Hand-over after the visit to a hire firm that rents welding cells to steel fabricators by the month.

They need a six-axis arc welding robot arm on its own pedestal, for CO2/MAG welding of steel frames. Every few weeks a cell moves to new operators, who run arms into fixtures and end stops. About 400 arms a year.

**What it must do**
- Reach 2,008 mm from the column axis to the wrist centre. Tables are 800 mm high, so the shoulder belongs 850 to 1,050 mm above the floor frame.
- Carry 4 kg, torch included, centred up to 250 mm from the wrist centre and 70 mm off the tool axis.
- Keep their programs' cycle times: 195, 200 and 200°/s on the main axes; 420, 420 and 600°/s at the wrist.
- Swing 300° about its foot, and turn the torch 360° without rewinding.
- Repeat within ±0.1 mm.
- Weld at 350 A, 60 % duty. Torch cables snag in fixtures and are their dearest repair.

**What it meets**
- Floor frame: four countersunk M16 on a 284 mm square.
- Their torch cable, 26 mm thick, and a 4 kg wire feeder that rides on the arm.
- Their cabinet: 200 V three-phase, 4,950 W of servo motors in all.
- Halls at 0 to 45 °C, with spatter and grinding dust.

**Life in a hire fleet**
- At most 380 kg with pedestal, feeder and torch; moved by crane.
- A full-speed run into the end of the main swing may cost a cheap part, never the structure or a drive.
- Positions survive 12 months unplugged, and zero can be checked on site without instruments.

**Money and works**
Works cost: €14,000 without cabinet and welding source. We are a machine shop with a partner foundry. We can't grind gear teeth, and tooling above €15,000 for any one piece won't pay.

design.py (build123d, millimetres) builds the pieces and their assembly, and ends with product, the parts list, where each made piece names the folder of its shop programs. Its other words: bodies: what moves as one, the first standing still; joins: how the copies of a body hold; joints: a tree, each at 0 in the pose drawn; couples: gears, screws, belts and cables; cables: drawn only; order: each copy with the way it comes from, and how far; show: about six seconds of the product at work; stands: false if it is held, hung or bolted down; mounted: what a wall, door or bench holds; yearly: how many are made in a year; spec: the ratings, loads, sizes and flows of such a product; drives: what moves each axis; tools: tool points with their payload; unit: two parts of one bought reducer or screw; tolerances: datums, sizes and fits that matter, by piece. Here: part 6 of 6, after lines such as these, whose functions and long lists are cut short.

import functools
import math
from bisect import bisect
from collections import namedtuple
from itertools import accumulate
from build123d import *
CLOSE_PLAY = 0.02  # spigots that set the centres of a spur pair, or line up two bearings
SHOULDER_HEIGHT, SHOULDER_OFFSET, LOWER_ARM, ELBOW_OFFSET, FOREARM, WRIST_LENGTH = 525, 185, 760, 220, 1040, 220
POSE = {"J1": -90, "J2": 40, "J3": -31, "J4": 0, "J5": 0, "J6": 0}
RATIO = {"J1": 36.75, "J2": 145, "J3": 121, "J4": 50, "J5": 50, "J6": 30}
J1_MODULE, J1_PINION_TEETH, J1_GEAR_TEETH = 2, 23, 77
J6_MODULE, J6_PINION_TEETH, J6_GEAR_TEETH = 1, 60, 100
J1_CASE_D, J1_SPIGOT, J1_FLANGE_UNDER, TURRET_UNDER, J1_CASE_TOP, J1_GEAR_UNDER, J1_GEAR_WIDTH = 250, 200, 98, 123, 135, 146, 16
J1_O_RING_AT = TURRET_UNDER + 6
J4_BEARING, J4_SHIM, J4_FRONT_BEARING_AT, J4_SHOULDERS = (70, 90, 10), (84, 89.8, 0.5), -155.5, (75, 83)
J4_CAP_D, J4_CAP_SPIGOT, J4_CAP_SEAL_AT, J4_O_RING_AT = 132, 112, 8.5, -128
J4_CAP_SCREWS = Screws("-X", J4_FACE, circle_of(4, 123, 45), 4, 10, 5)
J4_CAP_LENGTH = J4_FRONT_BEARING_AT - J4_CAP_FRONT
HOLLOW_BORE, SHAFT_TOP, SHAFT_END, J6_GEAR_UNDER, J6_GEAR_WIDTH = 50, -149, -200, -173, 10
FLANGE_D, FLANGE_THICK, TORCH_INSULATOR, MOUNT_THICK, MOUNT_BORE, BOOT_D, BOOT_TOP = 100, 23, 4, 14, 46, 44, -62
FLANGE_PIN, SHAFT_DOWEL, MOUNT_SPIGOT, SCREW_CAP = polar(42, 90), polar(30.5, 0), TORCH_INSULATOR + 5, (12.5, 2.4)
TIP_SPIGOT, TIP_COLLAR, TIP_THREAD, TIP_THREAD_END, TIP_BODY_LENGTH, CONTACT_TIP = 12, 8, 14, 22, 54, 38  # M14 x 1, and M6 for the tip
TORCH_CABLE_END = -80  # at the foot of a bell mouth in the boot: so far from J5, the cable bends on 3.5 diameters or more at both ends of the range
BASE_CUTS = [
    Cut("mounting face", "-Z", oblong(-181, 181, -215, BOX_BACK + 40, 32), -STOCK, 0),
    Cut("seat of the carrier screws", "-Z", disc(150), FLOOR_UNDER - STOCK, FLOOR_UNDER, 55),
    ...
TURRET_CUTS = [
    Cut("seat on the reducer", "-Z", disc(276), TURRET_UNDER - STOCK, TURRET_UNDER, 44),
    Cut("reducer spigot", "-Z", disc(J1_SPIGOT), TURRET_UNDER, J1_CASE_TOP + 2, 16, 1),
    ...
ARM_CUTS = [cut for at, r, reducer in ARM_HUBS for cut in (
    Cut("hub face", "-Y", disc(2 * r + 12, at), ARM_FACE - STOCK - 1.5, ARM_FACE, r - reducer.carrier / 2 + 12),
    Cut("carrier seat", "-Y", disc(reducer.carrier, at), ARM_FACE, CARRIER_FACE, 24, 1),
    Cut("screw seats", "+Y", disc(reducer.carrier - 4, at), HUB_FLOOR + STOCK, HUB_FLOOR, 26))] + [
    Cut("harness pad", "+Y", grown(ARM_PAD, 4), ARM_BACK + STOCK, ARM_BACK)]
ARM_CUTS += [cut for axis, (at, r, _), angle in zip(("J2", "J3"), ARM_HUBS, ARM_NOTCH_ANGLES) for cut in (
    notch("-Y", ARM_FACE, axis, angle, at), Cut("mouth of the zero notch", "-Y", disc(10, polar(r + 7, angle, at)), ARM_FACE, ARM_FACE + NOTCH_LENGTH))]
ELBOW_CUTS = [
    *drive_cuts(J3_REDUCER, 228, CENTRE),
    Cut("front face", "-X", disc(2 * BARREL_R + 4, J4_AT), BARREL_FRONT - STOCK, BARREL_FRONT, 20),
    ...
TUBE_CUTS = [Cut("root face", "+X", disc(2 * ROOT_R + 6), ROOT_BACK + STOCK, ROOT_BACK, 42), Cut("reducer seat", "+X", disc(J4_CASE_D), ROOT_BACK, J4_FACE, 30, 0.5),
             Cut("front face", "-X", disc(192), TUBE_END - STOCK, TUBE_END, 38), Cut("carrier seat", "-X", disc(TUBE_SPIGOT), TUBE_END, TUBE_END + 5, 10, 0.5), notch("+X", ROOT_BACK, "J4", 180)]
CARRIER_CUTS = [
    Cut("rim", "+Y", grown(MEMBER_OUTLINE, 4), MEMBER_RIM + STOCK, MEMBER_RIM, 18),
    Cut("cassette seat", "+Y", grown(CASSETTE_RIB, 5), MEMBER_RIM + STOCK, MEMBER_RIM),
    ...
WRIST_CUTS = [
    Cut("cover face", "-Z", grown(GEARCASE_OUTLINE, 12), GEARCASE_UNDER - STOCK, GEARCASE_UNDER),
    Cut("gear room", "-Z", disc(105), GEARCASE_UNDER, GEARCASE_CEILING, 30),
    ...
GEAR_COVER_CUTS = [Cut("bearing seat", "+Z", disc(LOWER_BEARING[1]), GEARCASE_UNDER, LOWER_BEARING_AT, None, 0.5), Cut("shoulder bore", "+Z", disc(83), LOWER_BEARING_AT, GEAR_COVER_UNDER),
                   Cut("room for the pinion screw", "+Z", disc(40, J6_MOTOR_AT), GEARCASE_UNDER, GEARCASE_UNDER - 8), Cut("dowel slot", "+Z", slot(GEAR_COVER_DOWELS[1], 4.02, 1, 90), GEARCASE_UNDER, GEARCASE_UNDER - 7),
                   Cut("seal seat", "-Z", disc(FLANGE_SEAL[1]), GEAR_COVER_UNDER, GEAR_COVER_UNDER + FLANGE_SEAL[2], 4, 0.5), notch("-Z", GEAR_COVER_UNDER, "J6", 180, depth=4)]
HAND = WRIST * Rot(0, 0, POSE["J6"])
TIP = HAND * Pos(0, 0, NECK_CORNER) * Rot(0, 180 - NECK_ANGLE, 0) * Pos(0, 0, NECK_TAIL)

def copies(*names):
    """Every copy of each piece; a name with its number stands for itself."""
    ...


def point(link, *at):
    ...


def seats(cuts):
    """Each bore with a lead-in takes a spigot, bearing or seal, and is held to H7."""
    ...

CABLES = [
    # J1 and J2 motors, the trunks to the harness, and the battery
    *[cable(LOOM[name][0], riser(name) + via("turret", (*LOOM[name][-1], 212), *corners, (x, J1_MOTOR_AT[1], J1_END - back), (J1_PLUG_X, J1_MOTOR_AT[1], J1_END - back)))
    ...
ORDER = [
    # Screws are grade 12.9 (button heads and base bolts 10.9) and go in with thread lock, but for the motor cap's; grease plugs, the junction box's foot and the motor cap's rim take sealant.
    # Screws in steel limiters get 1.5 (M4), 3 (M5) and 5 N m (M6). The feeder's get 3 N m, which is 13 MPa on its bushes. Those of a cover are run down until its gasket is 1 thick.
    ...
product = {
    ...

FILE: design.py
    "couples": [
        # Cranks and discs of the cycloidal reducers are drawn as part of their carriers
        {"follows": "J1 input", "drive": "J1", "ratio": -RATIO["J1"], "between": copies("J1 reducer input", "J1 reducer carrier"), "unit": True},
        {"follows": "J1 rotor", "drive": "J1 input", "ratio": -J1_GEAR_TEETH / J1_PINION_TEETH, "between": copies("J1 pinion", "Centre gear")},
        {"follows": "J2 rotor", "drive": "J2", "ratio": RATIO["J2"], "between": copies("J2 reducer input", "J2 reducer carrier"), "unit": True},
        {"follows": "J3 rotor", "drive": "J3", "ratio": -RATIO["J3"], "between": copies("J3 reducer input", "J3 reducer carrier"), "unit": True},
        {"follows": "J4 input", "drive": "J4", "ratio": -RATIO["J4"], "between": copies("J4 wave generator", "J4 flexspline"), "unit": True},
        {"follows": "J4 rotor", "drive": "J4 input", "between": copies("J4 pulley", "J4 wheel"), "belt": "J4 belt-1"},
        {"follows": "J5 input", "drive": "J5", "ratio": -RATIO["J5"], "between": copies("J5 wave generator", "J5 flexspline"), "unit": True},
        {"follows": "J5 rotor", "drive": "J5 input", "between": copies("J5 pulley", "J5 wheel"), "belt": "J5 belt-1"},
        {"follows": "J6 pinion", "drive": "J6", "ratio": -J6_GEAR_TEETH / J6_PINION_TEETH, "between": copies("J6 pinion", "Hollow shaft")},
        {"follows": "J6 rotor", "drive": "J6 pinion", "ratio": -RATIO["J6"], "between": copies("J6 wave generator", "J6 flexspline"), "unit": True}],
    # The reducers of J4 and J5 take 0.8 and 0.36 N m at their inputs to turn unloaded, of the 3.06 and 1.07 that motors and belts give; their ratings are what is left, or less.
    "drives": [{"joint": axis, "by": copies(f"{axis} motor", f"{axis} rotor"), "rated": rated, "peak": peak, "speed": speed, "brake": True}
               for axis, rated, peak, speed in (("J1", 700, 2100, 195), ("J2", 1060, 2600, 200), ("J3", 365, 1020, 200), ("J4", 50, 150, 420), ("J5", 30, 60, 420), ("J6", 6.5, 15, 600))],
    "tools": [{"on": "Tool flange-1", "at": point(HAND, 0, 0, -WRIST_LENGTH), "payload_kg": 4}],
    # Rails, all from the cabinet and the welding source through the three base connectors; fuses, breakers and contactors are there:
    #   power connector: six servo amplifiers, 200 V three-phase, peak 30, 36, 16, 14, 6 and 3.5 A, an earth core to each motor; brake outputs 24 V, 3.6 A in all; feeder and gas valve 24 V, 5 A
    #   encoder connector: 5 V, 0.6 A and six serial pairs; the shock sensor's two 24 V contacts, on a stop input of their own, which a release key bridges to jog clear at low speed;
    #     the stop buttons drop the contactors and set the brakes
    #   welding connector: 350 A at 31.5 V and 60 % duty on 80 mm2 round the gas tube, jacket for 105 C, plugged at the junction box; feeder and torch are insulated from the arm
    #   earth: 6 mm2 from the earth bar to a screw of its own on the base
    #   battery: 3.6 V, 0.3 mA, through the battery board to the encoder connector, and from there in each encoder cable
    # J1 and J2: a motor and brake cable (4 x 1.5 and 2 x 0.5 mm2) and an encoder cable each. Two trunks join the harness, which runs to the junction box. From there: J3 two cables,
    # J4 and J5 one hybrid cable each, J6 a motor and an encoder lead, the feeder and the shock sensor a lead each. The coaxial torch cable carries current, wire and gas.
    "cables": CABLES,
    "order": ORDER,

    "show": [
        {"move": {"J1": 20, "J2": -55, "J3": 25, "J5": 25}, "seconds": 1.5},
        {"move": {"J1": 60, "J2": -62, "J3": 36, "J4": 25, "J5": 30, "J6": -110}, "seconds": 2, "steady": True},
        {"move": {"J1": 95, "J2": -45, "J3": 15, "J4": -30, "J5": 50, "J6": 110}, "seconds": 1.5},
        {"move": dict.fromkeys(POSE, 0), "seconds": 1.5}],
    "tolerances": {**{name: seats(cuts) for name, cuts in (("Base", BASE_CUTS), ("Lower arm", ARM_CUTS), ("Elbow housing", ELBOW_CUTS), ("Forearm tube", TUBE_CUTS),
                                                           ("Wrist carrier", CARRIER_CUTS), ("Wrist body", WRIST_CUTS), ("Gear cover", GEAR_COVER_CUTS))},
                   "Turret": {**seats(TURRET_CUTS), "datums": [[-J1_SPIGOT / 2 - 5, 0, TURRET_UNDER], [-J1_SPIGOT / 2, 0, J1_O_RING_AT]]},
                   "J4 bearing cap": {"general": "ISO 2768-mK", "features": [{"at": [J4_BEARING[1] / 2, 0, J4_CAP_LENGTH - 5], "size": "H7", "ra": 1.6},
                                                                             {"at": [(J4_CAP_SPIGOT - CLOSE_PLAY) / 2, 0, J4_CAP_SCREWS.grip + 1], "size": "h6", "ra": 1.6}]},
                   **{name: {"general": "ISO 2768-mK", "features": [{"at": [HOLLOW_BORE / 2, 0, z], "size": size}]}
                      for name, z, size in (("Tool flange", 3, "H7"), ("Torch mount", MOUNT_THICK + MOUNT_SPIGOT - 3, "h7"))}},
    "stands": False,
    "mounted": copies("Pedestal foot"),  # on the cell's floor frame
    "spec": {"grams": 277000 + 56000 + 4000 + 1900, "volts": 200, "watts": 4950, "celsius": [0, 45],  # grams: the arm, and estimates for pedestal, feeder and torch
             "flows": [{"of": "CO2", "bar": 0.05, "in": point(HAND, 0, 0, TORCH_CABLE_END - 4), "out": point(TIP, 6, 0, TIP_BODY_LENGTH + 20)}]}}
